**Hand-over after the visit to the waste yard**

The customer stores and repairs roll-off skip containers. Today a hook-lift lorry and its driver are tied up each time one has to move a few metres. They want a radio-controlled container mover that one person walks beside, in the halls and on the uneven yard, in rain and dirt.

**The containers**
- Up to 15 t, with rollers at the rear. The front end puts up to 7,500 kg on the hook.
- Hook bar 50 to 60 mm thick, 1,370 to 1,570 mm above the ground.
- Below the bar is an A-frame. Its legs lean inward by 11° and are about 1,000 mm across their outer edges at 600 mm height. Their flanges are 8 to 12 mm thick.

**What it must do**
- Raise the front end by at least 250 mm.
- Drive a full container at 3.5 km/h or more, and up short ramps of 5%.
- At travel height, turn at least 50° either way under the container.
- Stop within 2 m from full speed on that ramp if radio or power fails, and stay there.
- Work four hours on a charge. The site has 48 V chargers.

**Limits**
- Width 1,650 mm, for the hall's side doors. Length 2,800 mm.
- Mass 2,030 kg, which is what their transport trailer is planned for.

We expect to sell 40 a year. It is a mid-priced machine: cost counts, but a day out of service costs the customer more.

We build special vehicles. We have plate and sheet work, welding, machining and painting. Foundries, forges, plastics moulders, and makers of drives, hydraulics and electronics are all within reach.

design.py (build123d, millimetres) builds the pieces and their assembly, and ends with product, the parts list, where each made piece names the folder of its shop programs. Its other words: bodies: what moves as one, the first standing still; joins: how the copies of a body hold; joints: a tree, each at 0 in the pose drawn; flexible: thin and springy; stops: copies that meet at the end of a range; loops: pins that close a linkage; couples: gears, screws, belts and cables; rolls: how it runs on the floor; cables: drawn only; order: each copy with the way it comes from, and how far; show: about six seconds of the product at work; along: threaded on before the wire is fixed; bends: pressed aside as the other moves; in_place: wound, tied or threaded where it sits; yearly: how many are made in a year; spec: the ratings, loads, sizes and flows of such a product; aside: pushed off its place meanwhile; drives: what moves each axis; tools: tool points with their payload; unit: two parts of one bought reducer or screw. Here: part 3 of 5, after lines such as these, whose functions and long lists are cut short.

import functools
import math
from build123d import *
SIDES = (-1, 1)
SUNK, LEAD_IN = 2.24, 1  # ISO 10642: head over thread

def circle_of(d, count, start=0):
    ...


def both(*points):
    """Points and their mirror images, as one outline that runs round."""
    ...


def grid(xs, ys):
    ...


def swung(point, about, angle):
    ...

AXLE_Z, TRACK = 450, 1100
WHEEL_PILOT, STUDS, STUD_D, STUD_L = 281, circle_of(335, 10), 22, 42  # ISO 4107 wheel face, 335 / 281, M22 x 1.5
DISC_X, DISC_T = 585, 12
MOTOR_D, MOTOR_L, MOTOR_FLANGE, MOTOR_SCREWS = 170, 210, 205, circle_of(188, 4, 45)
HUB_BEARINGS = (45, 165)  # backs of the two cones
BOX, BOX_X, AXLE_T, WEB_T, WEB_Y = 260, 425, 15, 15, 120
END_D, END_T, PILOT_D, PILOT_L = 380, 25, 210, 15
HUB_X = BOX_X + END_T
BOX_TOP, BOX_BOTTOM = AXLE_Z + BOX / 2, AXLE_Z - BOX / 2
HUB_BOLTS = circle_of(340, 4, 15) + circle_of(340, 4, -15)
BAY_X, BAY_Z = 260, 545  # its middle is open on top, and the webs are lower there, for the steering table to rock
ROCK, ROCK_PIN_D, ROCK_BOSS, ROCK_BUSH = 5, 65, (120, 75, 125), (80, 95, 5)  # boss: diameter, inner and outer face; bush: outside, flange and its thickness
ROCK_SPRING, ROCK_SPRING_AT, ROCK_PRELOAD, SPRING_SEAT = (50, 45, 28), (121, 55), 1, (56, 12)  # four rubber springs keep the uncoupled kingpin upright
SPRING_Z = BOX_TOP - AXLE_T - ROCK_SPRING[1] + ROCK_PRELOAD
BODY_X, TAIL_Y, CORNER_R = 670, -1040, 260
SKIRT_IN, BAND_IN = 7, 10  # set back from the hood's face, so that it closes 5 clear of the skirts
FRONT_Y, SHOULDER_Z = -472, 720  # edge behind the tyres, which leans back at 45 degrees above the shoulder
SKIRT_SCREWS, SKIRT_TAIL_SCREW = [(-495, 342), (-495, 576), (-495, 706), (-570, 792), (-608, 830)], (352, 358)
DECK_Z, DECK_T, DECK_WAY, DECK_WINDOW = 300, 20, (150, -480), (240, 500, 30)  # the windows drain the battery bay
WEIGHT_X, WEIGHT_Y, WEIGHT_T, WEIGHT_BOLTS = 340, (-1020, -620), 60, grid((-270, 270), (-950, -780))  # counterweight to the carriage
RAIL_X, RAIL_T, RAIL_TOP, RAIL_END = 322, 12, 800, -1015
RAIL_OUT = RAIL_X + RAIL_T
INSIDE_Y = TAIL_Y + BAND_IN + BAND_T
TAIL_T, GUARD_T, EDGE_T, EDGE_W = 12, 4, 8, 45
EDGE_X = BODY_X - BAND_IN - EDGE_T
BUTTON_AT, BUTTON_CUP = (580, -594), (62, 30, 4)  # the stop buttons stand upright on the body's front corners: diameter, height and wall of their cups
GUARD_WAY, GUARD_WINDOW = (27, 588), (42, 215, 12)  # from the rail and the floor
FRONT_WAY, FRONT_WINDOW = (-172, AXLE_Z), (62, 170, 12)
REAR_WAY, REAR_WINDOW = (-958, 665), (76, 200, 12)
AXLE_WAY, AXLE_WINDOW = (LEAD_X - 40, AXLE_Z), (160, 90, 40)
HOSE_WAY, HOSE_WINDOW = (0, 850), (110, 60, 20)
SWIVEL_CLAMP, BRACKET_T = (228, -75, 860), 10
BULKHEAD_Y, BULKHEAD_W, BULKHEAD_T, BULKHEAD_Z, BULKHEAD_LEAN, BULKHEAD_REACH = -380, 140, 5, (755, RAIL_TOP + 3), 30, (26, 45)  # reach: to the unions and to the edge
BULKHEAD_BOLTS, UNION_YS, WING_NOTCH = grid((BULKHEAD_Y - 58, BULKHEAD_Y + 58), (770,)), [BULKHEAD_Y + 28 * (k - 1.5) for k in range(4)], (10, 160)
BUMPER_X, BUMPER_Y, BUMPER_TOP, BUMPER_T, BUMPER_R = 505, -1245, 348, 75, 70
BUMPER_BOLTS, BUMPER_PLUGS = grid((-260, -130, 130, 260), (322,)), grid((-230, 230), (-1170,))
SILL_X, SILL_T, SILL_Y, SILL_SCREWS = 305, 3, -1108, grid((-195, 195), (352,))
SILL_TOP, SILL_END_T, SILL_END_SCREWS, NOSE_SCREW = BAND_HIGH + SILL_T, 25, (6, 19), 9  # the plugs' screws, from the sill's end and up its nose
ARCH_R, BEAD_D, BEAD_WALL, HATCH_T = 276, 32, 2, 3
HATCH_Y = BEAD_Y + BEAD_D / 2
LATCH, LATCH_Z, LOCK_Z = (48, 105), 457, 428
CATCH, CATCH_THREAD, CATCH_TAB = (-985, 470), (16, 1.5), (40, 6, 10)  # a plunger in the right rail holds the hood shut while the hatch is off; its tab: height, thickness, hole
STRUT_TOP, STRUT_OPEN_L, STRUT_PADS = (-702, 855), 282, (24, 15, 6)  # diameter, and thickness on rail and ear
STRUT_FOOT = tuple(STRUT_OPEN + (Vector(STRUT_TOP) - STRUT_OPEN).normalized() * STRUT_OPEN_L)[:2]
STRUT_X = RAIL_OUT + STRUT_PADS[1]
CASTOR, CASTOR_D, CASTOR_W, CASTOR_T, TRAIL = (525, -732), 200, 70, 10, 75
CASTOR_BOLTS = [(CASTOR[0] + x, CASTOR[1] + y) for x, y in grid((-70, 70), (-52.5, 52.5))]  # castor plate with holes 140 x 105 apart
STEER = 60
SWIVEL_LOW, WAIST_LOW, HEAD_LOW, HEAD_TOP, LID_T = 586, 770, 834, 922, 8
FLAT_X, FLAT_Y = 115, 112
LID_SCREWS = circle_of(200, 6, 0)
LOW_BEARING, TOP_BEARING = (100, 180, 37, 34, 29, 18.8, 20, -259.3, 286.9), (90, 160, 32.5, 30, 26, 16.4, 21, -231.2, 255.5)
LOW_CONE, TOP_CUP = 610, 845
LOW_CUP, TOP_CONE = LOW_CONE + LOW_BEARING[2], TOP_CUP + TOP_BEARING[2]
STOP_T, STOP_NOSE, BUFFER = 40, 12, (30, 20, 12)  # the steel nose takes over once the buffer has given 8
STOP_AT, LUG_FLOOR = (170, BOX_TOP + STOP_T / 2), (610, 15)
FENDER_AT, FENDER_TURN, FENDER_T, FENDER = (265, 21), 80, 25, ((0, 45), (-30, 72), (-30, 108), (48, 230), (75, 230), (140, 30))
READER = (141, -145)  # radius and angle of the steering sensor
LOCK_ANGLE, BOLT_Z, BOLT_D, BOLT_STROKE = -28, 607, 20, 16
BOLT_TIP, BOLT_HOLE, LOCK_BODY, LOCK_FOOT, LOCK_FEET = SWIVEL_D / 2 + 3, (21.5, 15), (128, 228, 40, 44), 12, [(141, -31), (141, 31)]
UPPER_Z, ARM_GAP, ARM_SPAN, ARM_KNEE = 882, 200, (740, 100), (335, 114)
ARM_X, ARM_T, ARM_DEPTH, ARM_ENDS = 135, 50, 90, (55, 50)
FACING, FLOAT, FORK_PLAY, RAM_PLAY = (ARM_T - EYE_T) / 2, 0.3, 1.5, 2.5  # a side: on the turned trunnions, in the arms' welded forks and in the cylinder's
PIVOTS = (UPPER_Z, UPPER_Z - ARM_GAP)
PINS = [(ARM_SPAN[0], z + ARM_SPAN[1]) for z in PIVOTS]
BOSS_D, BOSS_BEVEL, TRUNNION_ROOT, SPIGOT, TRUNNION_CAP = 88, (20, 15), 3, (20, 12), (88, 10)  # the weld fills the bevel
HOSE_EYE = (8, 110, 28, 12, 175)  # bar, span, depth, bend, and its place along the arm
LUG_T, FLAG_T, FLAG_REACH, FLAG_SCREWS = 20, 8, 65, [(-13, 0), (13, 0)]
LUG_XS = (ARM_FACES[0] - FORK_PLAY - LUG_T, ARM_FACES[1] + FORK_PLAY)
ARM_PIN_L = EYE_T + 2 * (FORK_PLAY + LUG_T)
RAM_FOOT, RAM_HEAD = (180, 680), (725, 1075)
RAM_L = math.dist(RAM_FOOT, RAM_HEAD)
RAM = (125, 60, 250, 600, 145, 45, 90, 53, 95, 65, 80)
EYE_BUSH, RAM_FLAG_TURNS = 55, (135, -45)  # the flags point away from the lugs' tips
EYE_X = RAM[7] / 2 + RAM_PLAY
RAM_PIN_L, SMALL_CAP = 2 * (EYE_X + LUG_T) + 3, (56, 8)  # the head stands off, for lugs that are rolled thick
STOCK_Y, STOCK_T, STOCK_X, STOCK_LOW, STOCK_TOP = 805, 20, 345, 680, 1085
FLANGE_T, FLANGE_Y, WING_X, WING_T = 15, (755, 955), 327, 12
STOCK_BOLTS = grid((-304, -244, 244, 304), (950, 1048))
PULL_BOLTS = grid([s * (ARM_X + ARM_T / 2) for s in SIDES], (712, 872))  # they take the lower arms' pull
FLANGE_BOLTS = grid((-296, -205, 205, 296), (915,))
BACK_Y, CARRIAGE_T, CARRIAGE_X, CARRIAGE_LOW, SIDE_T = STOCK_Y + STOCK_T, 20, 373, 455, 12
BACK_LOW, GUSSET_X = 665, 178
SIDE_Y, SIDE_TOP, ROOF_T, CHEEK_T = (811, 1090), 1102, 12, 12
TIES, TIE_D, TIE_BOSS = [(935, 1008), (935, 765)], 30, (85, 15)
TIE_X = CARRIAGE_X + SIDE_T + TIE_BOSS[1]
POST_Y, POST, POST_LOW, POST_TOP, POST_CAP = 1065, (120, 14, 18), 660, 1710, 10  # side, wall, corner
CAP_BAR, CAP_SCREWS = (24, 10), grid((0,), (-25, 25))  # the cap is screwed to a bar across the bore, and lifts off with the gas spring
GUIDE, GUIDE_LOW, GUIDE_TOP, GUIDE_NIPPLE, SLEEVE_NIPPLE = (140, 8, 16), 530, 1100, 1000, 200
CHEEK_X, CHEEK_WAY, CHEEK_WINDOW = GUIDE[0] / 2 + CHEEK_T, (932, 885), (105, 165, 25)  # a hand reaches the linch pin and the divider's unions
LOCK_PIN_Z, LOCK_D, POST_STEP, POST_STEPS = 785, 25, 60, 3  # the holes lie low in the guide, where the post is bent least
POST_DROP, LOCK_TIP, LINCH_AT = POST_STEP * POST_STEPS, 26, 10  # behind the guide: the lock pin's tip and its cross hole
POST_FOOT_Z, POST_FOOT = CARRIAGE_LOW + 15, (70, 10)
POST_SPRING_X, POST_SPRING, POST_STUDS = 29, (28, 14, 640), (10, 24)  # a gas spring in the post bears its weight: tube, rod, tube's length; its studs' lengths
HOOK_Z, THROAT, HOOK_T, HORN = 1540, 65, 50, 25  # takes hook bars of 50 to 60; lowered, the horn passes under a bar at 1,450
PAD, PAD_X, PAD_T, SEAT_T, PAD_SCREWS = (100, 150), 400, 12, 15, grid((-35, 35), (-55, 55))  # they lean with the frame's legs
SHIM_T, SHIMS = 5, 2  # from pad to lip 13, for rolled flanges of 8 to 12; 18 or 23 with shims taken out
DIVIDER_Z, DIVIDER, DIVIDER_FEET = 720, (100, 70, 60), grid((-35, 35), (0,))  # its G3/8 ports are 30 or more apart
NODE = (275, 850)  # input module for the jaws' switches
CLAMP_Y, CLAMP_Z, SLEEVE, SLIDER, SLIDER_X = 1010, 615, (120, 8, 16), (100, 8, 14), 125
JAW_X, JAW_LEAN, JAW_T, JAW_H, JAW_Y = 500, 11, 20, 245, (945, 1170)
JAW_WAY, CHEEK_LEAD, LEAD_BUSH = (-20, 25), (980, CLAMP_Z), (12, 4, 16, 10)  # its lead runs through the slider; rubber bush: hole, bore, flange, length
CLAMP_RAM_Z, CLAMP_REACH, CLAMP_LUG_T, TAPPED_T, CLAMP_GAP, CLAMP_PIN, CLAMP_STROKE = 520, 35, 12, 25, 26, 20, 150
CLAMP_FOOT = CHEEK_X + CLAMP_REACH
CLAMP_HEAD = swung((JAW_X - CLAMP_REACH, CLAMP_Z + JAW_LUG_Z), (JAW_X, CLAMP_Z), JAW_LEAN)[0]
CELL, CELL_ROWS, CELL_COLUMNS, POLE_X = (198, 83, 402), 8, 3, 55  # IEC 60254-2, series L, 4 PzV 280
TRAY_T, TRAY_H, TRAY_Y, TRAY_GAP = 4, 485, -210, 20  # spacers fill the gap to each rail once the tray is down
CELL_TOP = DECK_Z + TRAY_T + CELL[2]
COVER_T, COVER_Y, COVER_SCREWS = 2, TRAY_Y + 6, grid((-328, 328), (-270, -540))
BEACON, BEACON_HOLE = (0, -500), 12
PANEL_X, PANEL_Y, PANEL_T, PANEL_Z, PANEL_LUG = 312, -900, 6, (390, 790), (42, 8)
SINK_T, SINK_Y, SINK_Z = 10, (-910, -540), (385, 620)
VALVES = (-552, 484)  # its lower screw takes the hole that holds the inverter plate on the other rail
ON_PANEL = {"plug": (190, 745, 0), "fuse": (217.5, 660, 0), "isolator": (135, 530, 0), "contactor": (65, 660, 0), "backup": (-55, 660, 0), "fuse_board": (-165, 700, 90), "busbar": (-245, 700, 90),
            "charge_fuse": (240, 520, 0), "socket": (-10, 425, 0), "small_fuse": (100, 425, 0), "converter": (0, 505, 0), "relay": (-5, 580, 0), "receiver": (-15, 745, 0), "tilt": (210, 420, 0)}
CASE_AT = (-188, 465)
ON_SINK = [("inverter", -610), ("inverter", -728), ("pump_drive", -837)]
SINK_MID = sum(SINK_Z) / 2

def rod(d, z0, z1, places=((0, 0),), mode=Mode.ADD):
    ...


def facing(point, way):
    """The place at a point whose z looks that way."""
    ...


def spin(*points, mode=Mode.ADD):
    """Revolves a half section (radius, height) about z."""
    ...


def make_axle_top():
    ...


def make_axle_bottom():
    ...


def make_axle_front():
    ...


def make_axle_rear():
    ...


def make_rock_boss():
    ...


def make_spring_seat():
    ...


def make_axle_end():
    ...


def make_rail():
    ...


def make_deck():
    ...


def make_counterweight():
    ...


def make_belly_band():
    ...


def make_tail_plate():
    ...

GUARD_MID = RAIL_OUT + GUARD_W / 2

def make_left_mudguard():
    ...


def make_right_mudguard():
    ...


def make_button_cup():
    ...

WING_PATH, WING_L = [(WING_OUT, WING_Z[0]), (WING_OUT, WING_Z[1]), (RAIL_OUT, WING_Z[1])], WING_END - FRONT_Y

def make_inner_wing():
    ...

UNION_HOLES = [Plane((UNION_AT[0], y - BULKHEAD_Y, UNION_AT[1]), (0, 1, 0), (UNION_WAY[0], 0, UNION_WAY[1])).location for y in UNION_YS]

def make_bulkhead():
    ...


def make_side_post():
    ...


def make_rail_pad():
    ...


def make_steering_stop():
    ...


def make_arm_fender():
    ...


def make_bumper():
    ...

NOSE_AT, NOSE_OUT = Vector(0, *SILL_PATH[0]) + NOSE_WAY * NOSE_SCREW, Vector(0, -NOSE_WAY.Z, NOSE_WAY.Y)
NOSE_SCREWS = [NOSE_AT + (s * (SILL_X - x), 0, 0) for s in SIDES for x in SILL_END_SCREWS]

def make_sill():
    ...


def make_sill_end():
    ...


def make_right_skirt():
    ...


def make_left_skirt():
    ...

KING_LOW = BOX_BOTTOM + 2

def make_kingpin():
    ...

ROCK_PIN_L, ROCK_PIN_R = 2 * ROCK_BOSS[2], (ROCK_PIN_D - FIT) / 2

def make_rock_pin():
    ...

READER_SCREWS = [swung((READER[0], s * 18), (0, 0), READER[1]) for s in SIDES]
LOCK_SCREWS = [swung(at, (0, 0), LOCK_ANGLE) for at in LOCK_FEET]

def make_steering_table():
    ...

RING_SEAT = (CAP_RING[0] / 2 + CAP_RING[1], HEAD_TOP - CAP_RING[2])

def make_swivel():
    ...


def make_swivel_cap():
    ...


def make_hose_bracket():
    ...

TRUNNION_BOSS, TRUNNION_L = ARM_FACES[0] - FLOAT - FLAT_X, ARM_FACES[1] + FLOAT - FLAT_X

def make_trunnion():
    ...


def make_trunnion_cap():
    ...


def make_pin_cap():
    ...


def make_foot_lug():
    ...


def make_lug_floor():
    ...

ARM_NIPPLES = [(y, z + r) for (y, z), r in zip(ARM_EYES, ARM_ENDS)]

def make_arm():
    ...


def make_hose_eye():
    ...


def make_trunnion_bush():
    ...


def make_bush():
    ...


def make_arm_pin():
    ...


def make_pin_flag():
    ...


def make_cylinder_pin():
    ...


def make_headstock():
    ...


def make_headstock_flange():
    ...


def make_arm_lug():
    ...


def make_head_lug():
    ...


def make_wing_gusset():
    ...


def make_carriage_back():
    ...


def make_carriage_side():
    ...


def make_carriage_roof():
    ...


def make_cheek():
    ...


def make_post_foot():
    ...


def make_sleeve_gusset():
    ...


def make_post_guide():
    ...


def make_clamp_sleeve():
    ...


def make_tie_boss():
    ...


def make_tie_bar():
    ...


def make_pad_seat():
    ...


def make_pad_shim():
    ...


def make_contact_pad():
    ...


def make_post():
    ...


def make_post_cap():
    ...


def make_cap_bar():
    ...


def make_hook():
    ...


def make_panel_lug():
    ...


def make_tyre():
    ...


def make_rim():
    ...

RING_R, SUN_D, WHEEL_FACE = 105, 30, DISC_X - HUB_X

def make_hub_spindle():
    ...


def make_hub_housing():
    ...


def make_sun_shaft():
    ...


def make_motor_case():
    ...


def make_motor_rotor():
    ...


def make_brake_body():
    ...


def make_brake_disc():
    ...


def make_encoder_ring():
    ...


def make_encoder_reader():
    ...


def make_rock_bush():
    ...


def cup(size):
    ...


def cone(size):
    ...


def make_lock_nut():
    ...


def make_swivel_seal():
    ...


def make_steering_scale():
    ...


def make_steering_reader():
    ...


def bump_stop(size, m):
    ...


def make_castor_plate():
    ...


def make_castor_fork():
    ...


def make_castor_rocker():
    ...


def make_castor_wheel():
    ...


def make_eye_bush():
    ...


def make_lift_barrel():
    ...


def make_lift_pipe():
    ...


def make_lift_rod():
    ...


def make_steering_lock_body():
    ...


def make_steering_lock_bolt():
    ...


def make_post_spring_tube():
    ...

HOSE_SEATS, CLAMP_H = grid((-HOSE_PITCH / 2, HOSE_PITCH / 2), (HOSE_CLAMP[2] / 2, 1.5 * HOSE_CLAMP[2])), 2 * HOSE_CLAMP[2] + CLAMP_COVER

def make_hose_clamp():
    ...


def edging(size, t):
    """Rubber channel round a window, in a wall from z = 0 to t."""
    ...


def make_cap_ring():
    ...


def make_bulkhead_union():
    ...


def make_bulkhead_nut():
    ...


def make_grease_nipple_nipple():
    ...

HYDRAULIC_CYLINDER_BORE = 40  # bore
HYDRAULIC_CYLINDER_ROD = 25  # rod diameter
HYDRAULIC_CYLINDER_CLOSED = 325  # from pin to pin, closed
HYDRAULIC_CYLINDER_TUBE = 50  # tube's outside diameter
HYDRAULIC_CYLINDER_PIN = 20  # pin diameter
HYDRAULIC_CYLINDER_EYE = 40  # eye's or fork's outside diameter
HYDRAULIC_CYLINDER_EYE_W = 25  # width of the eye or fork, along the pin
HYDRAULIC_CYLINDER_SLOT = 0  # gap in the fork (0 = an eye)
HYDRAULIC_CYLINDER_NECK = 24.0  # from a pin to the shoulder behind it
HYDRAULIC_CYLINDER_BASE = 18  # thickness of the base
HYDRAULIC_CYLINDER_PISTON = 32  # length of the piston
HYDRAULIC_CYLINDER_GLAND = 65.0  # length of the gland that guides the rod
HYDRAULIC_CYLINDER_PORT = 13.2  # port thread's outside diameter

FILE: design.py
def hydraulic_cylinder_helper(x, way):
    with BuildPart() as end:  # an eye, or a fork when SLOT isn't 0
        with Locations(Location((x, 0, 0), (90, 0, 0))):
            Cylinder(HYDRAULIC_CYLINDER_EYE / 2, HYDRAULIC_CYLINDER_EYE_W)
        with Locations((x + way * HYDRAULIC_CYLINDER_NECK / 2, 0, 0)):
            Box(HYDRAULIC_CYLINDER_NECK, HYDRAULIC_CYLINDER_EYE_W, HYDRAULIC_CYLINDER_EYE * 0.8)
        with Locations(Location((x, 0, 0), (90, 0, 0))):
            Cylinder(HYDRAULIC_CYLINDER_PIN / 2 + 0.1, HYDRAULIC_CYLINDER_EYE_W, mode=Mode.SUBTRACT)
        if HYDRAULIC_CYLINDER_SLOT:
            with Locations((x, 0, 0)):
                Box(HYDRAULIC_CYLINDER_EYE + 3, HYDRAULIC_CYLINDER_SLOT, HYDRAULIC_CYLINDER_EYE + 3, mode=Mode.SUBTRACT)
    return end.part


def make_hydraulic_cylinder_barrel():
    front = HYDRAULIC_CYLINDER_CLOSED - HYDRAULIC_CYLINDER_NECK - 12
    with BuildPart() as barrel:
        with Locations(Location(((HYDRAULIC_CYLINDER_NECK + front) / 2, 0, 0), (0, 90, 0))):
            Cylinder(HYDRAULIC_CYLINDER_TUBE / 2, front - HYDRAULIC_CYLINDER_NECK)
        chamfer(barrel.edges().filter_by(GeomType.CIRCLE), 2)
        with BuildSketch(Plane.YZ.offset(front - 10)):
            Circle(HYDRAULIC_CYLINDER_TUBE / 2)
            Circle(HYDRAULIC_CYLINDER_TUBE / 2 - 1, mode=Mode.SUBTRACT)
        extrude(amount=1.5, mode=Mode.SUBTRACT)  # the joint of the screwed gland
        for x in (HYDRAULIC_CYLINDER_NECK + HYDRAULIC_CYLINDER_BASE + 4, front - HYDRAULIC_CYLINDER_GLAND):  # oil ports
            with Locations((x, 0, HYDRAULIC_CYLINDER_TUBE / 4 + 5)):
                Cylinder(HYDRAULIC_CYLINDER_PORT / 2 + 4, HYDRAULIC_CYLINDER_TUBE / 2 + 10)
            with Locations((x, 0, HYDRAULIC_CYLINDER_TUBE / 2 + 4)):
                Cylinder(HYDRAULIC_CYLINDER_PORT / 2, 12, mode=Mode.SUBTRACT)
        with Locations(Location(((HYDRAULIC_CYLINDER_NECK + HYDRAULIC_CYLINDER_BASE + front - HYDRAULIC_CYLINDER_GLAND) / 2, 0, 0), (0, 90, 0))):
            Cylinder(HYDRAULIC_CYLINDER_BORE / 2, front - HYDRAULIC_CYLINDER_GLAND - HYDRAULIC_CYLINDER_NECK - HYDRAULIC_CYLINDER_BASE, mode=Mode.SUBTRACT)
        with Locations(Location((front - HYDRAULIC_CYLINDER_GLAND / 2, 0, 0), (0, 90, 0))):
            Cylinder(HYDRAULIC_CYLINDER_ROD / 2 + 0.05, HYDRAULIC_CYLINDER_GLAND + 2, mode=Mode.SUBTRACT)
        add(hydraulic_cylinder_helper(0, 1))
    return barrel.part


def make_hydraulic_cylinder_rod():
    tail = HYDRAULIC_CYLINDER_NECK + HYDRAULIC_CYLINDER_BASE
    with BuildPart() as rod:
        with Locations(Location((tail + HYDRAULIC_CYLINDER_PISTON / 2, 0, 0), (0, 90, 0))):
            Cylinder(HYDRAULIC_CYLINDER_BORE / 2 - 0.05, HYDRAULIC_CYLINDER_PISTON)
        with Locations(Location(((tail + HYDRAULIC_CYLINDER_CLOSED - HYDRAULIC_CYLINDER_NECK + 2) / 2, 0, 0), (0, 90, 0))):
            Cylinder(HYDRAULIC_CYLINDER_ROD / 2, HYDRAULIC_CYLINDER_CLOSED - HYDRAULIC_CYLINDER_NECK + 2 - tail)
        add(hydraulic_cylinder_helper(HYDRAULIC_CYLINDER_CLOSED, -1))
    return rod.part


# Bought: stop button
EMERGENCY_STOP_D = 22  # threaded body in the hole
EMERGENCY_STOP_COLLAR = 29.5  # collar diameter
EMERGENCY_STOP_COLLAR_H = 11  # collar height
EMERGENCY_STOP_HEAD = 40  # mushroom head diameter
EMERGENCY_STOP_HEAD_H = 19  # head height
EMERGENCY_STOP_RISE = 39  # head's top above the panel, without a key
EMERGENCY_STOP_TRAVEL = 5  # travel to the latch
EMERGENCY_STOP_KEY_D = 0  # lock barrel in the head, 0 for twist release
EMERGENCY_STOP_PANEL = 2  # panel thickness that it is drawn for
EMERGENCY_STOP_MAX_PANEL = 5  # thickest panel
EMERGENCY_STOP_NUT = 29  # fixing ring diameter
EMERGENCY_STOP_NUT_H = 6  # fixing ring height
EMERGENCY_STOP_DEEP = 47  # depth behind the panel's front, without solder tabs
EMERGENCY_STOP_BLOCK_W = 10  # width of one contact block
EMERGENCY_STOP_BLOCK_L = 38  # length of the contact blocks
EMERGENCY_STOP_BLOCKS = 2  # contact blocks side by side
EMERGENCY_STOP_SCREW = 5.5  # head of a terminal screw, turned from behind (0: solder tabs)
EMERGENCY_STOP_TERM_W = 0  # solder tab's width (0: screw terminals)
EMERGENCY_STOP_TERM_T = 0  # solder tab's thickness
EMERGENCY_STOP_TERM_L = 0  # solder tab's length


def make_emergency_stop_body():
    with BuildPart() as body:
        Cylinder(EMERGENCY_STOP_COLLAR / 2, EMERGENCY_STOP_COLLAR_H, align=(Align.CENTER, Align.CENTER, Align.MIN))
        fillet(body.edges().group_by(Axis.Z)[-1], 1.2)
        Cylinder(EMERGENCY_STOP_D / 2, EMERGENCY_STOP_MAX_PANEL + EMERGENCY_STOP_NUT_H + 2, rotation=(180, 0, 0), align=(Align.CENTER, Align.CENTER, Align.MIN))
        with Locations((0, 0, EMERGENCY_STOP_COLLAR_H)):
            Cylinder(0.41 * EMERGENCY_STOP_D + 0.15, 2 * EMERGENCY_STOP_TRAVEL + 2, mode=Mode.SUBTRACT)  # the head's stem slides here
    return body.part


def make_emergency_stop_head():
    with BuildPart() as head:
        with Locations((0, 0, EMERGENCY_STOP_RISE - EMERGENCY_STOP_HEAD_H / 2)):
            Cylinder(EMERGENCY_STOP_HEAD / 2, EMERGENCY_STOP_HEAD_H)
        fillet(head.edges().group_by(Axis.Z)[-1], 0.5 * EMERGENCY_STOP_HEAD_H)
        fillet(head.edges().group_by(Axis.Z)[0], 1.5)
        with Locations((0, 0, EMERGENCY_STOP_COLLAR_H - 0.8)):
            Cylinder(0.41 * EMERGENCY_STOP_D, EMERGENCY_STOP_RISE - EMERGENCY_STOP_COLLAR_H - 2, align=(Align.CENTER, Align.CENTER, Align.MIN))
        if EMERGENCY_STOP_KEY_D:
            with Locations((0, 0, EMERGENCY_STOP_RISE - 1)):
                Cylinder(EMERGENCY_STOP_KEY_D / 2, 5, align=(Align.CENTER, Align.CENTER, Align.MIN))
            with Locations((0, 0, EMERGENCY_STOP_RISE + 4)):
                Box(2, 0.55 * EMERGENCY_STOP_KEY_D, 6, mode=Mode.SUBTRACT)  # keyway
        else:
            with BuildSketch(Plane.XY.offset(EMERGENCY_STOP_RISE)):  # arrows that show the way to turn
                for a in (0, 120, 240):
                    SlotArc(CenterArc((0, 0), 0.19 * EMERGENCY_STOP_HEAD, a, 60), 0.035 * EMERGENCY_STOP_HEAD)
                    with Locations(Location((0.19 * EMERGENCY_STOP_HEAD * math.cos(math.radians(a)), 0.19 * EMERGENCY_STOP_HEAD * math.sin(math.radians(a)), 0), (0, 0, a + 30))):
                        RegularPolygon(0.07 * EMERGENCY_STOP_HEAD, 3)
            extrude(amount=-0.7, mode=Mode.SUBTRACT)
    return head.part

def make_emergency_stop_nut():
    with BuildPart() as nut:
        with Locations((0, 0, -EMERGENCY_STOP_PANEL - EMERGENCY_STOP_NUT_H / 2)):
            Cylinder(EMERGENCY_STOP_NUT / 2, EMERGENCY_STOP_NUT_H)
            with PolarLocations(EMERGENCY_STOP_NUT / 2, 12):
                Cylinder(0.05 * EMERGENCY_STOP_NUT, EMERGENCY_STOP_NUT_H, mode=Mode.SUBTRACT)
            Cylinder(EMERGENCY_STOP_D / 2, EMERGENCY_STOP_NUT_H, mode=Mode.SUBTRACT)
    return nut.part


def make_emergency_stop_contacts():
    top = -EMERGENCY_STOP_MAX_PANEL - EMERGENCY_STOP_NUT_H - 2
    with BuildPart() as contacts:
        with Locations((0, 0, top - 3)):
            Box(EMERGENCY_STOP_COLLAR, EMERGENCY_STOP_COLLAR, 6)  # coupling on the body's end
        fillet(contacts.edges().filter_by(Axis.Z), 2)
        with Locations((0, 0, (top - 6 - EMERGENCY_STOP_DEEP) / 2)):
            with GridLocations(EMERGENCY_STOP_BLOCK_W, 0, EMERGENCY_STOP_BLOCKS, 1):
                Box(EMERGENCY_STOP_BLOCK_W - 0.3, EMERGENCY_STOP_BLOCK_L, EMERGENCY_STOP_DEEP + top - 6)
        if EMERGENCY_STOP_SCREW:
            with GridLocations(EMERGENCY_STOP_BLOCK_W, EMERGENCY_STOP_BLOCK_L, EMERGENCY_STOP_BLOCKS, 2):
                with Locations((0, 0, 8 - EMERGENCY_STOP_DEEP)):
                    Box(4.5, 12, 4.5, mode=Mode.SUBTRACT)  # the wire goes in at the block's end
            with GridLocations(EMERGENCY_STOP_BLOCK_W, EMERGENCY_STOP_BLOCK_L - 10, EMERGENCY_STOP_BLOCKS, 2):
                with Locations((0, 0, -EMERGENCY_STOP_DEEP)):
                    Cylinder(EMERGENCY_STOP_SCREW / 2 + 0.5, 6, mode=Mode.SUBTRACT)
                with Locations((0, 0, 2.2 - EMERGENCY_STOP_DEEP)):
                    Cylinder(EMERGENCY_STOP_SCREW / 2, 2.4)  # terminal screw, sunk
                with Locations((0, 0, 1 - EMERGENCY_STOP_DEEP)):
                    Box(EMERGENCY_STOP_SCREW, 1, 1.6, mode=Mode.SUBTRACT)
        else:
            with Locations((0, 0, -EMERGENCY_STOP_DEEP - EMERGENCY_STOP_TERM_L / 2)):
                with GridLocations(EMERGENCY_STOP_BLOCK_W, EMERGENCY_STOP_BLOCK_L - 1.6 * EMERGENCY_STOP_TERM_W, EMERGENCY_STOP_BLOCKS, 2):
                    Box(EMERGENCY_STOP_TERM_W, EMERGENCY_STOP_TERM_T, EMERGENCY_STOP_TERM_L)
    return contacts.part


# Bought: gas spring
GAS_SPRING_EYES_L = 285  # length extended, between the eyes' middles
GAS_SPRING_EYES_STROKE = 100  # stroke
GAS_SPRING_EYES_ROD = 8  # rod diameter
GAS_SPRING_EYES_TUBE = 18  # tube diameter
GAS_SPRING_EYES_BODY = 142  # tube length
GAS_SPRING_EYES_PIN = 8.1  # hole in the eye
GAS_SPRING_EYES_EYE = 16  # eye's outer diameter
GAS_SPRING_EYES_T = 10  # eye's thickness
GAS_SPRING_EYES_END = 20  # eye's middle to its shoulder


def gas_spring_eyes_helper(x, way):
    with BuildPart() as eye:  # a flat eye at x, its neck pointing along way
        Cylinder(GAS_SPRING_EYES_EYE / 2, GAS_SPRING_EYES_T)
        with Locations((way * (GAS_SPRING_EYES_END - 3) / 2, 0, 0)):
            Box(GAS_SPRING_EYES_END - 3, 0.8 * GAS_SPRING_EYES_EYE, GAS_SPRING_EYES_T)
        with Locations(Location((way * (GAS_SPRING_EYES_END - 1.5), 0, 0), (0, 90, 0))):
            Cylinder(0.45 * GAS_SPRING_EYES_EYE, 3)  # the round shoulder
        Cylinder(GAS_SPRING_EYES_PIN / 2, GAS_SPRING_EYES_T, mode=Mode.SUBTRACT)
    return eye.part.moved(Location((x, 0, 0)))


def make_gas_spring_eyes_tube():
    with BuildPart() as tube:
        with Locations(Location((GAS_SPRING_EYES_END, 0, 0), (0, 90, 0))):
            Cylinder(GAS_SPRING_EYES_TUBE / 2, GAS_SPRING_EYES_BODY, align=(Align.CENTER, Align.CENTER, Align.MIN))
        fillet(tube.faces().sort_by(Axis.X)[0].edges(), 0.2 * GAS_SPRING_EYES_TUBE)
        fillet(tube.faces().sort_by(Axis.X)[-1].edges(), 0.1 * GAS_SPRING_EYES_TUBE)
        with Locations(Location((GAS_SPRING_EYES_END + GAS_SPRING_EYES_BODY - 0.6 * GAS_SPRING_EYES_TUBE, 0, 0), (0, 90, 0))):
            Torus(GAS_SPRING_EYES_TUBE / 2 + 0.6, 1.2, mode=Mode.SUBTRACT)  # the groove rolled in to hold the rod's guide
        with Locations(Location((GAS_SPRING_EYES_END + GAS_SPRING_EYES_BODY, 0, 0), (0, 90, 0))):
            Cylinder(GAS_SPRING_EYES_ROD / 2 + 0.1, GAS_SPRING_EYES_BODY - 6, align=(Align.CENTER, Align.CENTER, Align.MAX), mode=Mode.SUBTRACT)
        add(gas_spring_eyes_helper(0, 1))
    return tube.part


def make_gas_spring_eyes_rod():
    with BuildPart() as rod:
        with Locations(Location((GAS_SPRING_EYES_L - GAS_SPRING_EYES_END, 0, 0), (0, 90, 0))):
            Cylinder(GAS_SPRING_EYES_ROD / 2, GAS_SPRING_EYES_L - 2 * GAS_SPRING_EYES_END - 8 - GAS_SPRING_EYES_STROKE, align=(Align.CENTER, Align.CENTER, Align.MAX))  # its inner end stops short of the tube's end when pushed in
        add(gas_spring_eyes_helper(GAS_SPRING_EYES_L, -1))
    return rod.part


# Bought: linch pin
LINCH_PIN_D = 6  # pin diameter
LINCH_PIN_L = 42  # length under the head
LINCH_PIN_HEAD = 10.5  # head diameter
LINCH_PIN_TALL = 9  # head height
LINCH_PIN_RING = 48  # ring, outside diameter
LINCH_PIN_WIRE = 3.4  # ring wire
LINCH_PIN_R, LINCH_PIN_OUT = (LINCH_PIN_RING - LINCH_PIN_WIRE) / 2, (LINCH_PIN_HEAD + LINCH_PIN_WIRE) / 2
LINCH_PIN_DROP = LINCH_PIN_R + math.sqrt(LINCH_PIN_R ** 2 - LINCH_PIN_OUT ** 2)  # from the hole to the ring's bottom
LINCH_PIN_LEAN = math.degrees(math.asin((LINCH_PIN_D + LINCH_PIN_WIRE + 0.1) / 2 / LINCH_PIN_DROP))  # closed, the ring rests on the pin's side


def make_linch_pin_pin():
    with BuildPart() as pin:
        with Locations((0, 0, LINCH_PIN_TALL / 2)):
            Cylinder(LINCH_PIN_HEAD / 2, LINCH_PIN_TALL)
        fillet(pin.edges().filter_by(GeomType.CIRCLE).sort_by(Axis.Z)[-1], 0.25 * LINCH_PIN_HEAD)
        with Locations((0, 0, -LINCH_PIN_L / 2)):
            Cylinder(LINCH_PIN_D / 2, LINCH_PIN_L)
        chamfer(pin.edges().filter_by(GeomType.CIRCLE).sort_by(Axis.Z)[0], 0.6 * LINCH_PIN_D, 0.25 * LINCH_PIN_D)  # the tapered tip
        with Locations(Location((0, 0, LINCH_PIN_TALL / 2), (0, 90, 0))):
            Cylinder(LINCH_PIN_WIRE / 2 + 0.15, LINCH_PIN_HEAD + 1, mode=Mode.SUBTRACT)  # the ring's ends turn in this hole
    return pin.part


def make_linch_pin_ring():
    out = LINCH_PIN_OUT
    with BuildPart() as ring:
        with BuildLine(Plane.XZ) as path:  # the two ends are bent straight into the head
            Line((0.5, 0), (out, 0))
            ThreePointArc((out, 0), (0, -LINCH_PIN_DROP), (-out, 0))
            Line((-out, 0), (-0.5, 0))
            fillet([v for v in path.vertices() if abs(v.X) > 1], 1.5 * LINCH_PIN_WIRE)
        with BuildSketch(Plane((0.5, 0, 0), z_dir=(1, 0, 0))):
            Circle(LINCH_PIN_WIRE / 2)
        sweep(path=path.wires()[0])
    return ring.part


# Bought: hood catch
INDEX_PLUNGER_PIN = 8  # pin diameter, hardened, -0.02 to -0.05
INDEX_PLUNGER_TRAVEL = 8  # the pin stands out by, and draws back by
INDEX_PLUNGER_THREAD = 26  # thread length under the hexagon
INDEX_PLUNGER_AF = 19  # hexagon across flats
INDEX_PLUNGER_HEX = 8  # hexagon height
INDEX_PLUNGER_KNOB = 31  # knob diameter
INDEX_PLUNGER_KNOBH = 29  # knob height


def make_index_plunger_body():
    d, pitch = CATCH_THREAD
    with BuildPart() as body:
        Cylinder(d / 2, INDEX_PLUNGER_THREAD, align=(Align.CENTER, Align.CENTER, Align.MAX))
        chamfer(body.edges().group_by(Axis.Z)[0], 0.6 * pitch)
        with BuildSketch():
            RegularPolygon(INDEX_PLUNGER_AF / 2, 6, major_radius=False)
        extrude(amount=INDEX_PLUNGER_HEX)
        Cylinder(INDEX_PLUNGER_PIN / 2 + 0.03, 4 * INDEX_PLUNGER_THREAD, mode=Mode.SUBTRACT)
    return body.part


def make_index_plunger_plunger():
    low, r = INDEX_PLUNGER_HEX + 0.3, INDEX_PLUNGER_KNOB / 2  # the knob's underside
    with BuildPart() as plunger:
        with Locations((0, 0, -INDEX_PLUNGER_THREAD - INDEX_PLUNGER_TRAVEL)):
            Cylinder(INDEX_PLUNGER_PIN / 2, INDEX_PLUNGER_THREAD + INDEX_PLUNGER_TRAVEL + low + 1, align=(Align.CENTER, Align.CENTER, Align.MIN))
        chamfer(plunger.edges().group_by(Axis.Z)[0], 0.08 * INDEX_PLUNGER_PIN)
        with BuildSketch(Plane.XZ):
            with BuildLine():
                neck = Spline((0.62 * r, low), (0.94 * r, low + 0.55 * INDEX_PLUNGER_KNOBH), tangents=((-0.1, 1), (1, 0.9)))
                rim = ThreePointArc(neck @ 1, (r, low + 0.65 * INDEX_PLUNGER_KNOBH), (0.93 * r, low + 0.76 * INDEX_PLUNGER_KNOBH))
                crown = Spline(rim @ 1, (0, low + INDEX_PLUNGER_KNOBH), tangents=((-0.6, 0.5), (-1, 0)))
                Polyline(crown @ 1, (0, low), neck @ 0)
            make_face()
        revolve(axis=Axis.Z)
    return plunger.part


# Bought: grommet
RUBBER_GROMMET_HOLE = 12  # hole in the panel
RUBBER_GROMMET_T = 2  # panel thickness
RUBBER_GROMMET_BORE = 8  # bore, for the cable
RUBBER_GROMMET_OD = 16  # flange diameter
RUBBER_GROMMET_F = 2  # flange thickness, each side
RUBBER_GROMMET_H = 6  # height over all
RUBBER_GROMMET_SKIN = 0  # skin that closes the bore at the outer face, 0 if open


def make_rubber_grommet_grommet():
    with BuildPart() as grommet:
        with Locations((0, 0, RUBBER_GROMMET_F / 2), (0, 0, -RUBBER_GROMMET_T - RUBBER_GROMMET_F / 2)):
            Cylinder(RUBBER_GROMMET_OD / 2, RUBBER_GROMMET_F)
        fillet(grommet.edges(), 0.4 * RUBBER_GROMMET_F)
        with Locations((0, 0, -RUBBER_GROMMET_T / 2)):
            Cylinder(RUBBER_GROMMET_HOLE / 2, RUBBER_GROMMET_T)  # the groove that the panel sits in
        with Locations((0, 0, RUBBER_GROMMET_F - RUBBER_GROMMET_SKIN)):
            Cylinder(RUBBER_GROMMET_BORE / 2, RUBBER_GROMMET_H - RUBBER_GROMMET_SKIN, align=(Align.CENTER, Align.CENTER, Align.MAX), mode=Mode.SUBTRACT)
        rims = grommet.edges().filter_by(GeomType.CIRCLE).filter_by(lambda e: abs(e.radius - RUBBER_GROMMET_BORE / 2) < 0.01).sort_by(Axis.Z)
        fillet(rims[:1] if RUBBER_GROMMET_SKIN else rims, 0.2 * RUBBER_GROMMET_F)
    return grommet.part


# Bought: screws
FLATS = {4: 7, 8: 13, 10: 16, 12: 18, 16: 24, 20: 30, 22: 32}
LOCK_NUTS = {4: (3.2, 5), 8: (6.8, 9.2), 10: (8.4, 11.4)}  # ISO 10511: hexagon and whole height


def socket(m, top, size):
    extrude(Plane.XY.offset(top) * Face(Wire.make_polygon(circle_of(size / math.cos(math.pi / 6), 6))), -0.35 * m, mode=Mode.SUBTRACT)


def hexagon(m):
    return Face(Wire.make_polygon(circle_of(FLATS[m] / math.cos(math.pi / 6), 6)))


def screw(kind, m, long):
    with BuildPart() as part:
        if kind == "ISO4017":
            extrude(hexagon(m), {8: 5.3, 10: 6.4, 12: 7.5, 16: 10, 20: 12.5}[m])
        elif kind == "ISO4762":
            rod({3: 5.5, 4: 7, 6: 10, 8: 13, 12: 18, 20: 30}[m], 0, m)
            socket(m, m, 0.8 * m)
        elif kind == "ISO7380":
            spin((0, 0), (0.875 * m, 0), (0.875 * m, 0.12 * m), (0.62 * m, 0.42 * m, 0.4 * m), (0.36 * m, 0.55 * m), (0, 0.55 * m))
            socket(m, 0.55 * m, 0.6 * m)
        else:
            spin((0, 0), (SUNK * m / 2, 0), (m / 2, m / 2 - SUNK * m / 2), (0, m / 2 - SUNK * m / 2))
        rod(m, -long, 0)
        if kind == "ISO10642":
            socket(m, 0, 0.62 * m)
    return part.part


def flange_screw():
    with BuildPart() as part:
        extrude(hexagon(8), 8)
        rod(17, 0, 1.5)
        rod(8, -16, 0)
    return part.part


def nut(m):
    body, high = LOCK_NUTS[m]
    with BuildPart() as part:
        extrude(hexagon(m), body)
        rod(0.9 * FLATS[m], body, high)
        Hole(m / 2)
    return part.part


def make_wheel_nut():
    with BuildPart() as part:
        extrude(hexagon(STUD_D), 27)
        spin((0, 0), (23, 0), (23, 5), (17, 9), (0, 9))
        Hole(STUD_D / 2)
    return part.part


def shoulder_screw(d, long, m, thread):
    with BuildPart() as part:
        spin((0, -thread), (m / 2, -thread), (m / 2, 0), (d / 2 - 0.02, 0), (d / 2 - 0.02, long), (0.78 * d, long), (0.78 * d, long + 0.7 * d), (0, long + 0.7 * d))
        socket(d, long + 0.7 * d, d / 2)
    return part.part


# Places
def side(x):
    """A plate drawn in (y, z) that starts at x."""
    return Plane.YZ.offset(x).location


def pair(x, t):
    """Left and right plates whose inner faces are at x."""
    return [side(-x - t), side(x)]


def across(y):
    """A plate drawn in (x, z) whose front face is at y."""
    return Plane.XZ.offset(-y).location


def level(z):
    return Location((0, 0, z))


def outward(x, places):
    """On both sides at x, looking outward; left first."""
    return [facing((s * x, y, z), (s, 0, 0)) for s in SIDES for y, z in places]


def upright(z, places):
    return [Location((x, y, z)) for x, y in places]


def on(bases, z, places):
    return [base * Location((x, y, z)) for base in bases for x, y in places]


def along(start, end):
    """For a cylinder between two pins given as (y, z)."""
    return Plane((0, *start), (-1, 0, 0), (0, end[0] - start[0], end[1] - start[1])).location


OVER = Rot(180, 0, 0)
HUBS = [Plane((s * HUB_X, 0, AXLE_Z), (0, 0, s), (s, 0, 0)).location for s in SIDES]
MOTORS = [hub * level(-PILOT_L) for hub in HUBS]
BRAKES = [motor * level(-MOTOR_L) for motor in MOTORS]
WHEELS = [hub * level(TRACK / 2 - HUB_X) for hub in HUBS]
HUB_RACES = [hub * place for hub in HUBS for place in (level(HUB_BEARINGS[0] + LOW_BEARING[2]) * OVER, level(HUB_BEARINGS[1] - LOW_BEARING[2]))]
STOPS = [Rot(0, 0, -s * STEER) * Plane((s * (EYE_X + LUG_T + BUFFER[1]), *STOP_AT), (s, 0, 0), (0, 0, s)).location for s in SIDES]
FENDER_WAY = swung((0, -1), (0, 0), FENDER_TURN)
FENDERS = [Plane((s * FENDER_AT[0], FENDER_AT[1], BOX_TOP), (s * FENDER_WAY[0], FENDER_WAY[1], 0), (FENDER_WAY[1], -s * FENDER_WAY[0], 0)).location * level(-FENDER_T * (s > 0)) for s in SIDES]
LOCK_AT = Location((0, 0, BOX_TOP), (0, 0, LOCK_ANGLE))
ROCK_BOSSES = [facing((0, s * ROCK_BOSS[1], AXLE_Z), (0, s, 0)) for s in SIDES]
HOSE_CLAMP_AT, UNIONS = Location(SWIVEL_CLAMP), [Pos(0, BULKHEAD_Y) * hole for hole in UNION_HOLES]
ARMS = [place * Pos(0, z) for place in pair(ARM_X, ARM_T) for z in PIVOTS]
ARM_RISE = Vector(0, *ARM_KNEE).normalized()
ARM_UNDER = Vector(0, ARM_RISE.Z, -ARM_RISE.Y)
HOSE_EYE_AT = Plane(Vector(ARM_X + ARM_T / 2, 0, UPPER_Z) + ARM_RISE * HOSE_EYE[4] + ARM_UNDER * ARM_DEPTH / 2, ARM_RISE, ARM_UNDER).location
TRUNNIONS = outward(FLAT_X, [(0, z) for z in PIVOTS])
FLAGS = [Plane((s * (LUG_XS[1] + LUG_T), y, z), (0, s * way, 0), (s, 0, 0)).location for s in SIDES for (y, z), way in zip(PINS, (1, -1))]
RAM_AT = along(RAM_FOOT, RAM_HEAD)
RAM_ROD_AT = RAM_AT * level(RAM_L - RAM[3])
RAM_EYES = [RAM_AT, RAM_AT * level(RAM_L) * Rot(0, 0, 180)]
RAM_FLAGS = [side(EYE_X + LUG_T) * Pos(*at) * Rot(0, 0, turn + 90) for at, turn in zip((RAM_FOOT, RAM_HEAD), RAM_FLAG_TURNS)]
SLEEVES = outward(CHEEK_X, [(CLAMP_Y, CLAMP_Z)])
NIPPLES = [level(HEAD_TOP + LID_T), *[at * Rot(-90, 0, 0) for at in on(ARMS, ARM_T / 2, ARM_NIPPLES)], *[at * Rot(90, 0, 0) for at in on(RAM_EYES, 0, [(0, -RAM[6] / 2)])],
           facing((0, POST_Y + GUIDE[0] / 2, GUIDE_NIPPLE), (0, 1, 0)), *[at * Rot(0, 90, 0) for at in on(SLEEVES, SLEEVE_NIPPLE, [(SLEEVE[0] / 2, 0)])]]
LINCH = Location((0, POST_Y - GUIDE[0] / 2 - LINCH_AT, LOCK_PIN_Z + LOCK_D / 2), (0, 0, 180))
LINCH_HINGE = LINCH * level(LINCH_PIN_TALL / 2)
TIE_ENDS = outward(TIE_X, TIES)
LEAN = math.cos(math.radians(JAW_LEAN)), math.sin(math.radians(JAW_LEAN))
JAWS = [Plane((s * JAW_X, sum(JAW_Y) / 2, CLAMP_Z), (0, s, 0), (s * LEAN[0], 0, LEAN[1])).location for s in SIDES]
JAW_PLATES = [JAWS[0] * level(JAW_T) * Rot(0, 180, 0), JAWS[1]]
SEATS = [Plane((s * PAD_X, SIDE_Y[1], CLAMP_Z), (LEAN[0], 0, s * LEAN[1]), (0, 1, 0)).location for s in SIDES]
PAD_BACK = SEAT_T + SHIMS * SHIM_T
LEAD_BUSHES = [at for s, jaw in zip(SIDES, JAWS) for at in (facing((s * GUIDE[0] / 2, *CHEEK_LEAD), (-s, 0, 0)), jaw * Pos(s * JAW_WAY[0], JAW_WAY[1], JAW_T))]
NODE_AT = facing((NODE[0], BACK_Y + CARRIAGE_T, NODE[1]), (0, 1, 0))
CLAMP_RAMS = [Plane((s * CLAMP_FOOT, CLAMP_Y, CLAMP_RAM_Z), (s, 0, 0), (0, 0, -1)).location for s in SIDES]
CLAMP_OUT = CLAMP_HEAD - CLAMP_FOOT - HYDRAULIC_CYLINDER_CLOSED
CLAMP_FORKS = [Plane((s * x, CLAMP_Y, CLAMP_RAM_Z), way, (0, 1, 0)).location for s in SIDES for x, way in ((CLAMP_FOOT, (s, 0, 0)), (CLAMP_HEAD, (-s * LEAN[0], 0, -LEAN[1])))]
CASTOR_AT = Location((*CASTOR, DECK_Z - DECK_T))
CASTOR_AXLE = (CASTOR[0], CASTOR[1] + TRAIL, CASTOR_D / 2)
CELL_XS = [(k - (CELL_COLUMNS - 1) / 2) * CELL[0] for k in range(CELL_COLUMNS)]
CELL_YS = [TRAY_Y - TRAY_T - 1 - (k + 0.5) * CELL[1] for k in range(CELL_ROWS)]
END_POLE, POLE_TOP = CELL_XS[-1] + POLE_X, CELL_TOP + 14
PANEL_FACE = across(PANEL_Y - PANEL_T)
UNIT_AT = {kind: PANEL_FACE * Pos(x, z) * Rot(0, 0, turn) for kind, (x, z, turn) in ON_PANEL.items()}
DRIVERS = [Plane((-RAIL_OUT - SINK_T, y, SINK_MID), (0, 0, 1), (-1, 0, 0)).location for _, y in ON_SINK]
VALVES_AT = Plane((RAIL_OUT, *VALVES), (0, 0, 1), (1, 0, 0)).location
DIVIDER_AT = facing((0, BACK_Y + CARRIAGE_T, DIVIDER_Z), (0, 1, 0))
CONTROL = PANEL_FACE * Pos(*CASE_AT)
CUPS = upright(RAIL_TOP, both(BUTTON_AT)[::-1])
BUTTONS = on(CUPS, BUTTON_CUP[1], [(0, 0)])
STRUT_WAY, STRUT_SHUT = (Vector(0, *STRUT_TOP) - Vector(0, *STRUT_FOOT)).normalized(), math.dist(STRUT_FOOT, STRUT_TOP)
STRUTS = [Plane((s * (STRUT_X + 6), *STRUT_TOP), -STRUT_WAY, (1, 0, 0)).location for s in SIDES]  # rod down
BEACON_AT = Location((*BEACON, RAIL_TOP + COVER_T))
LATCH_AT = across(HATCH_Y - HATCH_T) * Pos(0, LATCH_Z)
CATCH_AT = facing((RAIL_X, *CATCH), (-1, 0, 0))
TAIL_SCREWS = [facing((s * SKIRT_TAIL_SCREW[0], TAIL_Y + SKIRT_IN, SKIRT_TAIL_SCREW[1]), (0, -1, 0)) for s in SIDES]


def copies(piece, places):
    return [place * piece for place in places]


if __name__ == "__main__":
    big_cup, big_cone = cup(LOW_BEARING), cone(LOW_BEARING)
    assembly = Compound(children=[
        level(BOX_BOTTOM) * make_axle_bottom(),  # Axle bottom-1
        *copies(make_axle_top(), upright(BOX_TOP - AXLE_T, both((-(BOX_X + BAY_X) / 2, 0)))),  # Axle top
        across(WEB_Y) * Pos(0, AXLE_Z) * make_axle_front(),  # Axle front-1
        across(WEB_T - WEB_Y) * Pos(0, AXLE_Z) * make_axle_rear(),  # Axle rear-1
        *copies(make_rock_boss(), ROCK_BOSSES),  # Rock boss
        *copies(make_spring_seat(), upright(SPRING_Z - SPRING_SEAT[1], both((-ROCK_SPRING_AT[0], 0)))),  # Spring seat
        *copies(make_axle_end(), on(HUBS, -END_T, [(0, 0)])),  # Axle end
        *copies(make_rail(), pair(RAIL_X, RAIL_T)),  # Rail
        level(DECK_Z - DECK_T) * make_deck(),  # Deck-1
        level(DECK_Z - DECK_T - WEIGHT_T) * make_counterweight(),  # Counterweight-1
        *copies(screw("ISO4017", 16, 75), [place * OVER for place in upright(DECK_Z - DECK_T - WEIGHT_T, WEIGHT_BOLTS)]),  # Weight bolt
        Location() * make_belly_band(),  # Belly band-1
        across(INSIDE_Y + TAIL_T) * make_tail_plate(),  # Tail plate-1
        Pos(-GUARD_MID, 0) * make_left_mudguard(),  # Left mudguard-1
        Pos(GUARD_MID, 0) * make_right_mudguard(),  # Right mudguard-1
        *copies(make_button_cup(), CUPS),  # Button cup
        *copies(make_inner_wing(), [Location((0, FRONT_Y + WING_L / 2, 0), (0, 0, turn)) for turn in (180, 0)]),  # Inner wing
        *copies(make_panel_lug(), [across(PANEL_Y) * Rot(0, 180, 0), across(PANEL_Y + PANEL_LUG[1])]),  # Panel lug
        *copies(make_arm_fender(), FENDERS),  # Arm fender
        *copies(make_side_post(), pair(EDGE_X, EDGE_T)),  # Side post
        *copies(make_rail_pad(), outward(RAIL_OUT, [STRUT_FOOT])),  # Rail pad
        *copies(make_steering_stop(), on(STOPS, -STOP_T / 2, [(0, 0)])),  # Steering stop
        *copies(bump_stop(BUFFER, 8), [stop * Rot(0, -90, 0) for stop in STOPS]),  # Buffer
        LOCK_AT * make_steering_lock_body(),  # Steering lock body-1
        LOCK_AT * make_steering_lock_bolt(),  # Steering lock bolt-1
        *copies(screw("ISO4762", 12, 25), upright(BOX_TOP + LOCK_FOOT, LOCK_SCREWS)),  # Steering lock screw
        *copies(edging(GUARD_WINDOW, GUARD_T), [across(FRONT_Y) * Pos(s * (RAIL_OUT + GUARD_WAY[0]), GUARD_WAY[1]) for s in SIDES]),  # Mudguard edging
        *copies(edging(FRONT_WINDOW, RAIL_T), on(pair(RAIL_X, RAIL_T), 0, [FRONT_WAY])),  # Front edging
        *copies(edging(REAR_WINDOW, RAIL_T), on(pair(RAIL_X, RAIL_T), 0, [REAR_WAY])),  # Rear edging
        *copies(edging(AXLE_WINDOW, WEB_T), on([across(WEB_T - WEB_Y)], 0, both(AXLE_WAY)[::-1])),  # Axle edging
        level(BUMPER_TOP - BUMPER_T) * make_bumper(),  # Bumper-1
        *copies(screw("ISO4017", 16, 40), [facing((x, INSIDE_Y + TAIL_T, z), (0, 1, 0)) for x, z in BUMPER_BOLTS]),  # Bumper bolt
        *copies(screw("ISO4017", 16, 20), upright(BUMPER_TOP, BUMPER_PLUGS)),  # Eye plug
        Location() * make_sill(),  # Sill-1
        *copies(make_sill_end(), pair(SILL_X - SILL_END_T, SILL_END_T)),  # Sill end
        *copies(screw("ISO7380", 3, 8), [facing(at + NOSE_OUT * SILL_T, tuple(NOSE_OUT)) for at in NOSE_SCREWS]),  # Sill end screw
        *copies(screw("ISO4762", 6, 12), [facing((x, INSIDE_Y + TAIL_T + SILL_T, z), (0, 1, 0)) for x, z in SILL_SCREWS]),  # Sill screw
        Location() * make_left_skirt(),  # Left skirt-1
        Location() * make_right_skirt(),  # Right skirt-1
        *copies(screw("ISO7380", 8, 12), outward(BODY_X - SKIRT_IN, SKIRT_SCREWS) + TAIL_SCREWS),  # Skirt screw
        CASTOR_AT * make_castor_plate(),  # Castor plate-1
        CASTOR_AT * make_castor_fork(),  # Castor fork-1
        CASTOR_AT * make_castor_rocker(),  # Castor rocker-1
        facing(CASTOR_AXLE, (1, 0, 0)) * make_castor_wheel(),  # Castor wheel-1
        *copies(screw("ISO4017", 10, 25), [place * OVER for place in upright(DECK_Z - DECK_T - CASTOR_T, CASTOR_BOLTS)]),  # Castor bolt
        *copies(make_hub_spindle(), HUBS),  # Hub spindle
        *copies(make_hub_housing(), HUBS),  # Hub housing
        *copies(make_sun_shaft(), HUBS),  # Sun shaft
        *copies(big_cup, HUB_RACES),  # Hub bearing cup
        *copies(big_cone, HUB_RACES),  # Hub bearing cone
        *copies(make_motor_case(), MOTORS),  # Motor stator
        *copies(make_motor_rotor(), MOTORS),  # Motor rotor
        *copies(make_brake_body(), BRAKES),  # Brake body
        *copies(make_brake_disc(), BRAKES),  # Brake disc
        *copies(make_encoder_ring(), BRAKES),  # Encoder ring
        *copies(make_encoder_reader(), BRAKES),  # Encoder reader
        *copies(screw("ISO4762", 8, 25), [place * OVER for place in on(MOTORS, -12, MOTOR_SCREWS)]),  # Motor screw
        *copies(screw("ISO4017", 16, 45), [place * OVER for place in on(HUBS, -END_T, HUB_BOLTS)]),  # Hub bolt
        *copies(make_rim(), WHEELS),  # Rim
        *copies(make_tyre(), WHEELS),  # Tyre
        *copies(make_wheel_nut(), on(HUBS, WHEEL_FACE + DISC_T, STUDS)),  # Wheel nut
        Location() * make_kingpin(),  # Kingpin-1
        level(BOX_TOP - AXLE_T) * make_steering_table(),  # Steering table-1
        *copies(make_rock_bush(), ROCK_BOSSES),  # Rock bush
        facing((0, -ROCK_PIN_L / 2, AXLE_Z), (0, 1, 0)) * make_rock_pin(),  # Rock pin-1
        level(KING_LOW) * OVER * screw("ISO4017", 16, 120),  # Rock bolt-1
        *copies(bump_stop(ROCK_SPRING, 10), upright(SPRING_Z, grid(*[(-v, v) for v in ROCK_SPRING_AT]))),  # Rock spring
        level(LOW_CUP) * OVER * big_cup,  # Lower bearing cup-1
        level(LOW_CUP) * OVER * big_cone,  # Lower bearing cone-1
        level(TOP_CUP) * cup(TOP_BEARING),  # Upper bearing cup-1
        level(TOP_CUP) * cone(TOP_BEARING),  # Upper bearing cone-1
        level(TOP_CONE) * make_lock_nut(),  # Lock nut-1
        level(SWIVEL_LOW + 3) * make_swivel_seal(),  # Swivel seal-1
        Location() * make_swivel(),  # Swivel-1

        level((HEAD_TOP + RING_SEAT[1]) / 2) * make_cap_ring(),  # Cap O-ring-1
        level(HEAD_TOP) * make_swivel_cap(),  # Swivel cap-1
        *copies(screw("ISO7380", 8, 20), upright(HEAD_TOP + LID_T, LID_SCREWS)),  # Cap screw
        *copies(make_grease_nipple_nipple(), NIPPLES),  # Grease nipple
        level(SWIVEL_LOW + 1) * make_steering_scale(),  # Steering scale-1
        Rot(0, 0, READER[1]) * Pos(READER[0], 0, BOX_TOP) * make_steering_reader(),  # Steering reader-1
        *copies(screw("ISO4762", 6, 16), upright(BOX_TOP + 6, READER_SCREWS)),  # Reader screw
        *copies(make_trunnion(), TRUNNIONS),  # Trunnion
        *copies(make_trunnion_cap(), on(TRUNNIONS, TRUNNION_L, [(0, 0)])),  # Trunnion cap
        *copies(screw("ISO10642", 12, 30), on(TRUNNIONS, TRUNNION_L + TRUNNION_CAP[1], [(0, 0)])),  # Trunnion screw
        *copies(make_foot_lug(), pair(EYE_X, LUG_T)),  # Foot lug
        level(LUG_FLOOR[0]) * make_lug_floor(),  # Lug floor-1
        level(SWIVEL_CLAMP[2] - BRACKET_T) * make_hose_bracket(),  # Hose bracket-1
        HOSE_CLAMP_AT * make_hose_clamp(),  # Hose clamp-1
        HOSE_CLAMP_AT * level(CLAMP_H) * screw("ISO4017", 8, 65),  # Hose clamp bolt-1
        Pos(0, BULKHEAD_Y) * make_bulkhead(),  # Bulkhead-1
        *copies(screw("ISO4017", 8, 16), [facing((RAIL_OUT + BULKHEAD_T, y, z), (1, 0, 0)) for y, z in BULKHEAD_BOLTS]),  # Bulkhead bolt
        *copies(make_bulkhead_union(), UNIONS),  # Bulkhead union
        *copies(make_bulkhead_nut(), [at * OVER for at in on(UNIONS, -BULKHEAD_T, [(0, 0)])]),  # Bulkhead nut
        RAM_AT * make_lift_barrel(),  # Lift barrel-1
        RAM_AT * make_lift_pipe(),  # Lift pipe-1
        RAM_ROD_AT * make_lift_rod(),  # Lift rod-1
        *copies(make_eye_bush(), [eye * Rot(0, 0, 180) * Rot(0, 90, 0) for eye in RAM_EYES]),  # Eye bush
        *copies(make_cylinder_pin(), on(RAM_FLAGS, -RAM_PIN_L, [(0, 0)])),  # Cylinder pin
        *copies(make_pin_cap(), TIE_ENDS),  # Pin cap
        *copies(screw("ISO10642", 10, 25), on(TIE_ENDS, SMALL_CAP[1], [(0, 0)])),  # Pin screw
        *copies(make_arm(), ARMS),  # Arm
        HOSE_EYE_AT * make_hose_eye(),  # Hose eye-1
        *copies(make_trunnion_bush(), on(ARMS, FACING, [(0, 0)])),  # Trunnion bush
        *copies(make_bush(), on(ARMS, FACING, [ARM_SPAN])),  # Bush
        *copies(make_arm_pin(), on(FLAGS, -ARM_PIN_L, [(0, 0)])),  # Arm pin
        *copies(make_pin_flag(), FLAGS + RAM_FLAGS),  # Pin flag
        *copies(screw("ISO10642", 8, 20), on(FLAGS + RAM_FLAGS, FLAG_T, FLAG_SCREWS)),  # Flag screw
        *copies(screw("ISO4017", 12, 25), on(FLAGS + RAM_FLAGS, FLAG_T, [(0, -FLAG_REACH)])),  # Flag bolt
        across(BACK_Y) * make_headstock(),  # Headstock-1
        level(STOCK_TOP) * make_headstock_flange(),  # Headstock flange-1
        *copies(make_arm_lug(), pair(LUG_XS[0], LUG_T) + pair(LUG_XS[1], LUG_T)),  # Arm lug
        *copies(make_head_lug(), pair(EYE_X, LUG_T)),  # Head lug
        *copies(make_wing_gusset(), pair(WING_X, WING_T)),  # Wing gusset
        *copies(screw("ISO4017", 16, 40), on([across(STOCK_Y)], 0, STOCK_BOLTS)),  # Headstock bolt
        *copies(screw("ISO4762", 20, 40), on([across(STOCK_Y)], 0, PULL_BOLTS)),  # Pull bolt
        across(BACK_Y + CARRIAGE_T) * Pos(*HOSE_WAY) * edging(HOSE_WINDOW, STOCK_T + CARRIAGE_T),  # Hose edging-1
        *copies(screw("ISO4017", 12, 30), upright(STOCK_TOP + FLANGE_T, FLANGE_BOLTS)),  # Flange bolt
        across(BACK_Y + CARRIAGE_T) * make_carriage_back(),  # Carriage back-1
        *copies(make_carriage_side(), pair(CARRIAGE_X, SIDE_T)),  # Carriage side
        level(STOCK_TOP - ROOF_T) * make_carriage_roof(),  # Carriage roof-1
        *copies(make_cheek(), pair(GUIDE[0] / 2, CHEEK_T)),  # Cheek
        *copies(make_sleeve_gusset(), pair(GUSSET_X, CHEEK_T)),  # Sleeve gusset
        Pos(0, POST_Y) * make_post_guide(),  # Post guide-1
        Pos(0, POST_Y, POST_FOOT_Z - POST_FOOT[1]) * make_post_foot(),  # Post foot-1
        *copies(make_clamp_sleeve(), SLEEVES),  # Clamp sleeve
        *copies(make_tie_boss(), outward(CARRIAGE_X + SIDE_T, TIES)),  # Tie boss
        *copies(make_tie_bar(), [facing((0, *at), (1, 0, 0)) for at in TIES]),  # Tie bar
        *copies(make_pad_seat(), SEATS),  # Pad seat
        *copies(make_pad_shim(), [seat * level(SEAT_T + k * SHIM_T) for seat in SEATS for k in range(SHIMS)]),  # Pad shim
        *copies(make_contact_pad(), on(SEATS, PAD_BACK, [(0, 0)])),  # Contact pad
        *copies(screw("ISO10642", 8, 35), on(SEATS, PAD_BACK + PAD_T, PAD_SCREWS)),  # Pad screw
        Pos(0, POST_Y) * make_post(),  # Post-1
        Pos(0, POST_Y + 1, POST_TOP - CAP_BAR[1]) * make_cap_bar(),  # Cap bar-1
        Pos(0, POST_Y, POST_TOP) * make_post_cap(),  # Post cap-1
        *copies(screw("ISO10642", 8, 20), on([Pos(0, POST_Y)], POST_TOP + POST_CAP, CAP_SCREWS)),  # Post screw
        side(-HOOK_T / 2) * Pos(POST_Y + POST[0] / 2, HOOK_Z) * make_hook(),  # Hook-1
        Pos(POST_SPRING_X, POST_Y, POST_TOP) * make_post_spring_tube(),  # Post spring tube-1
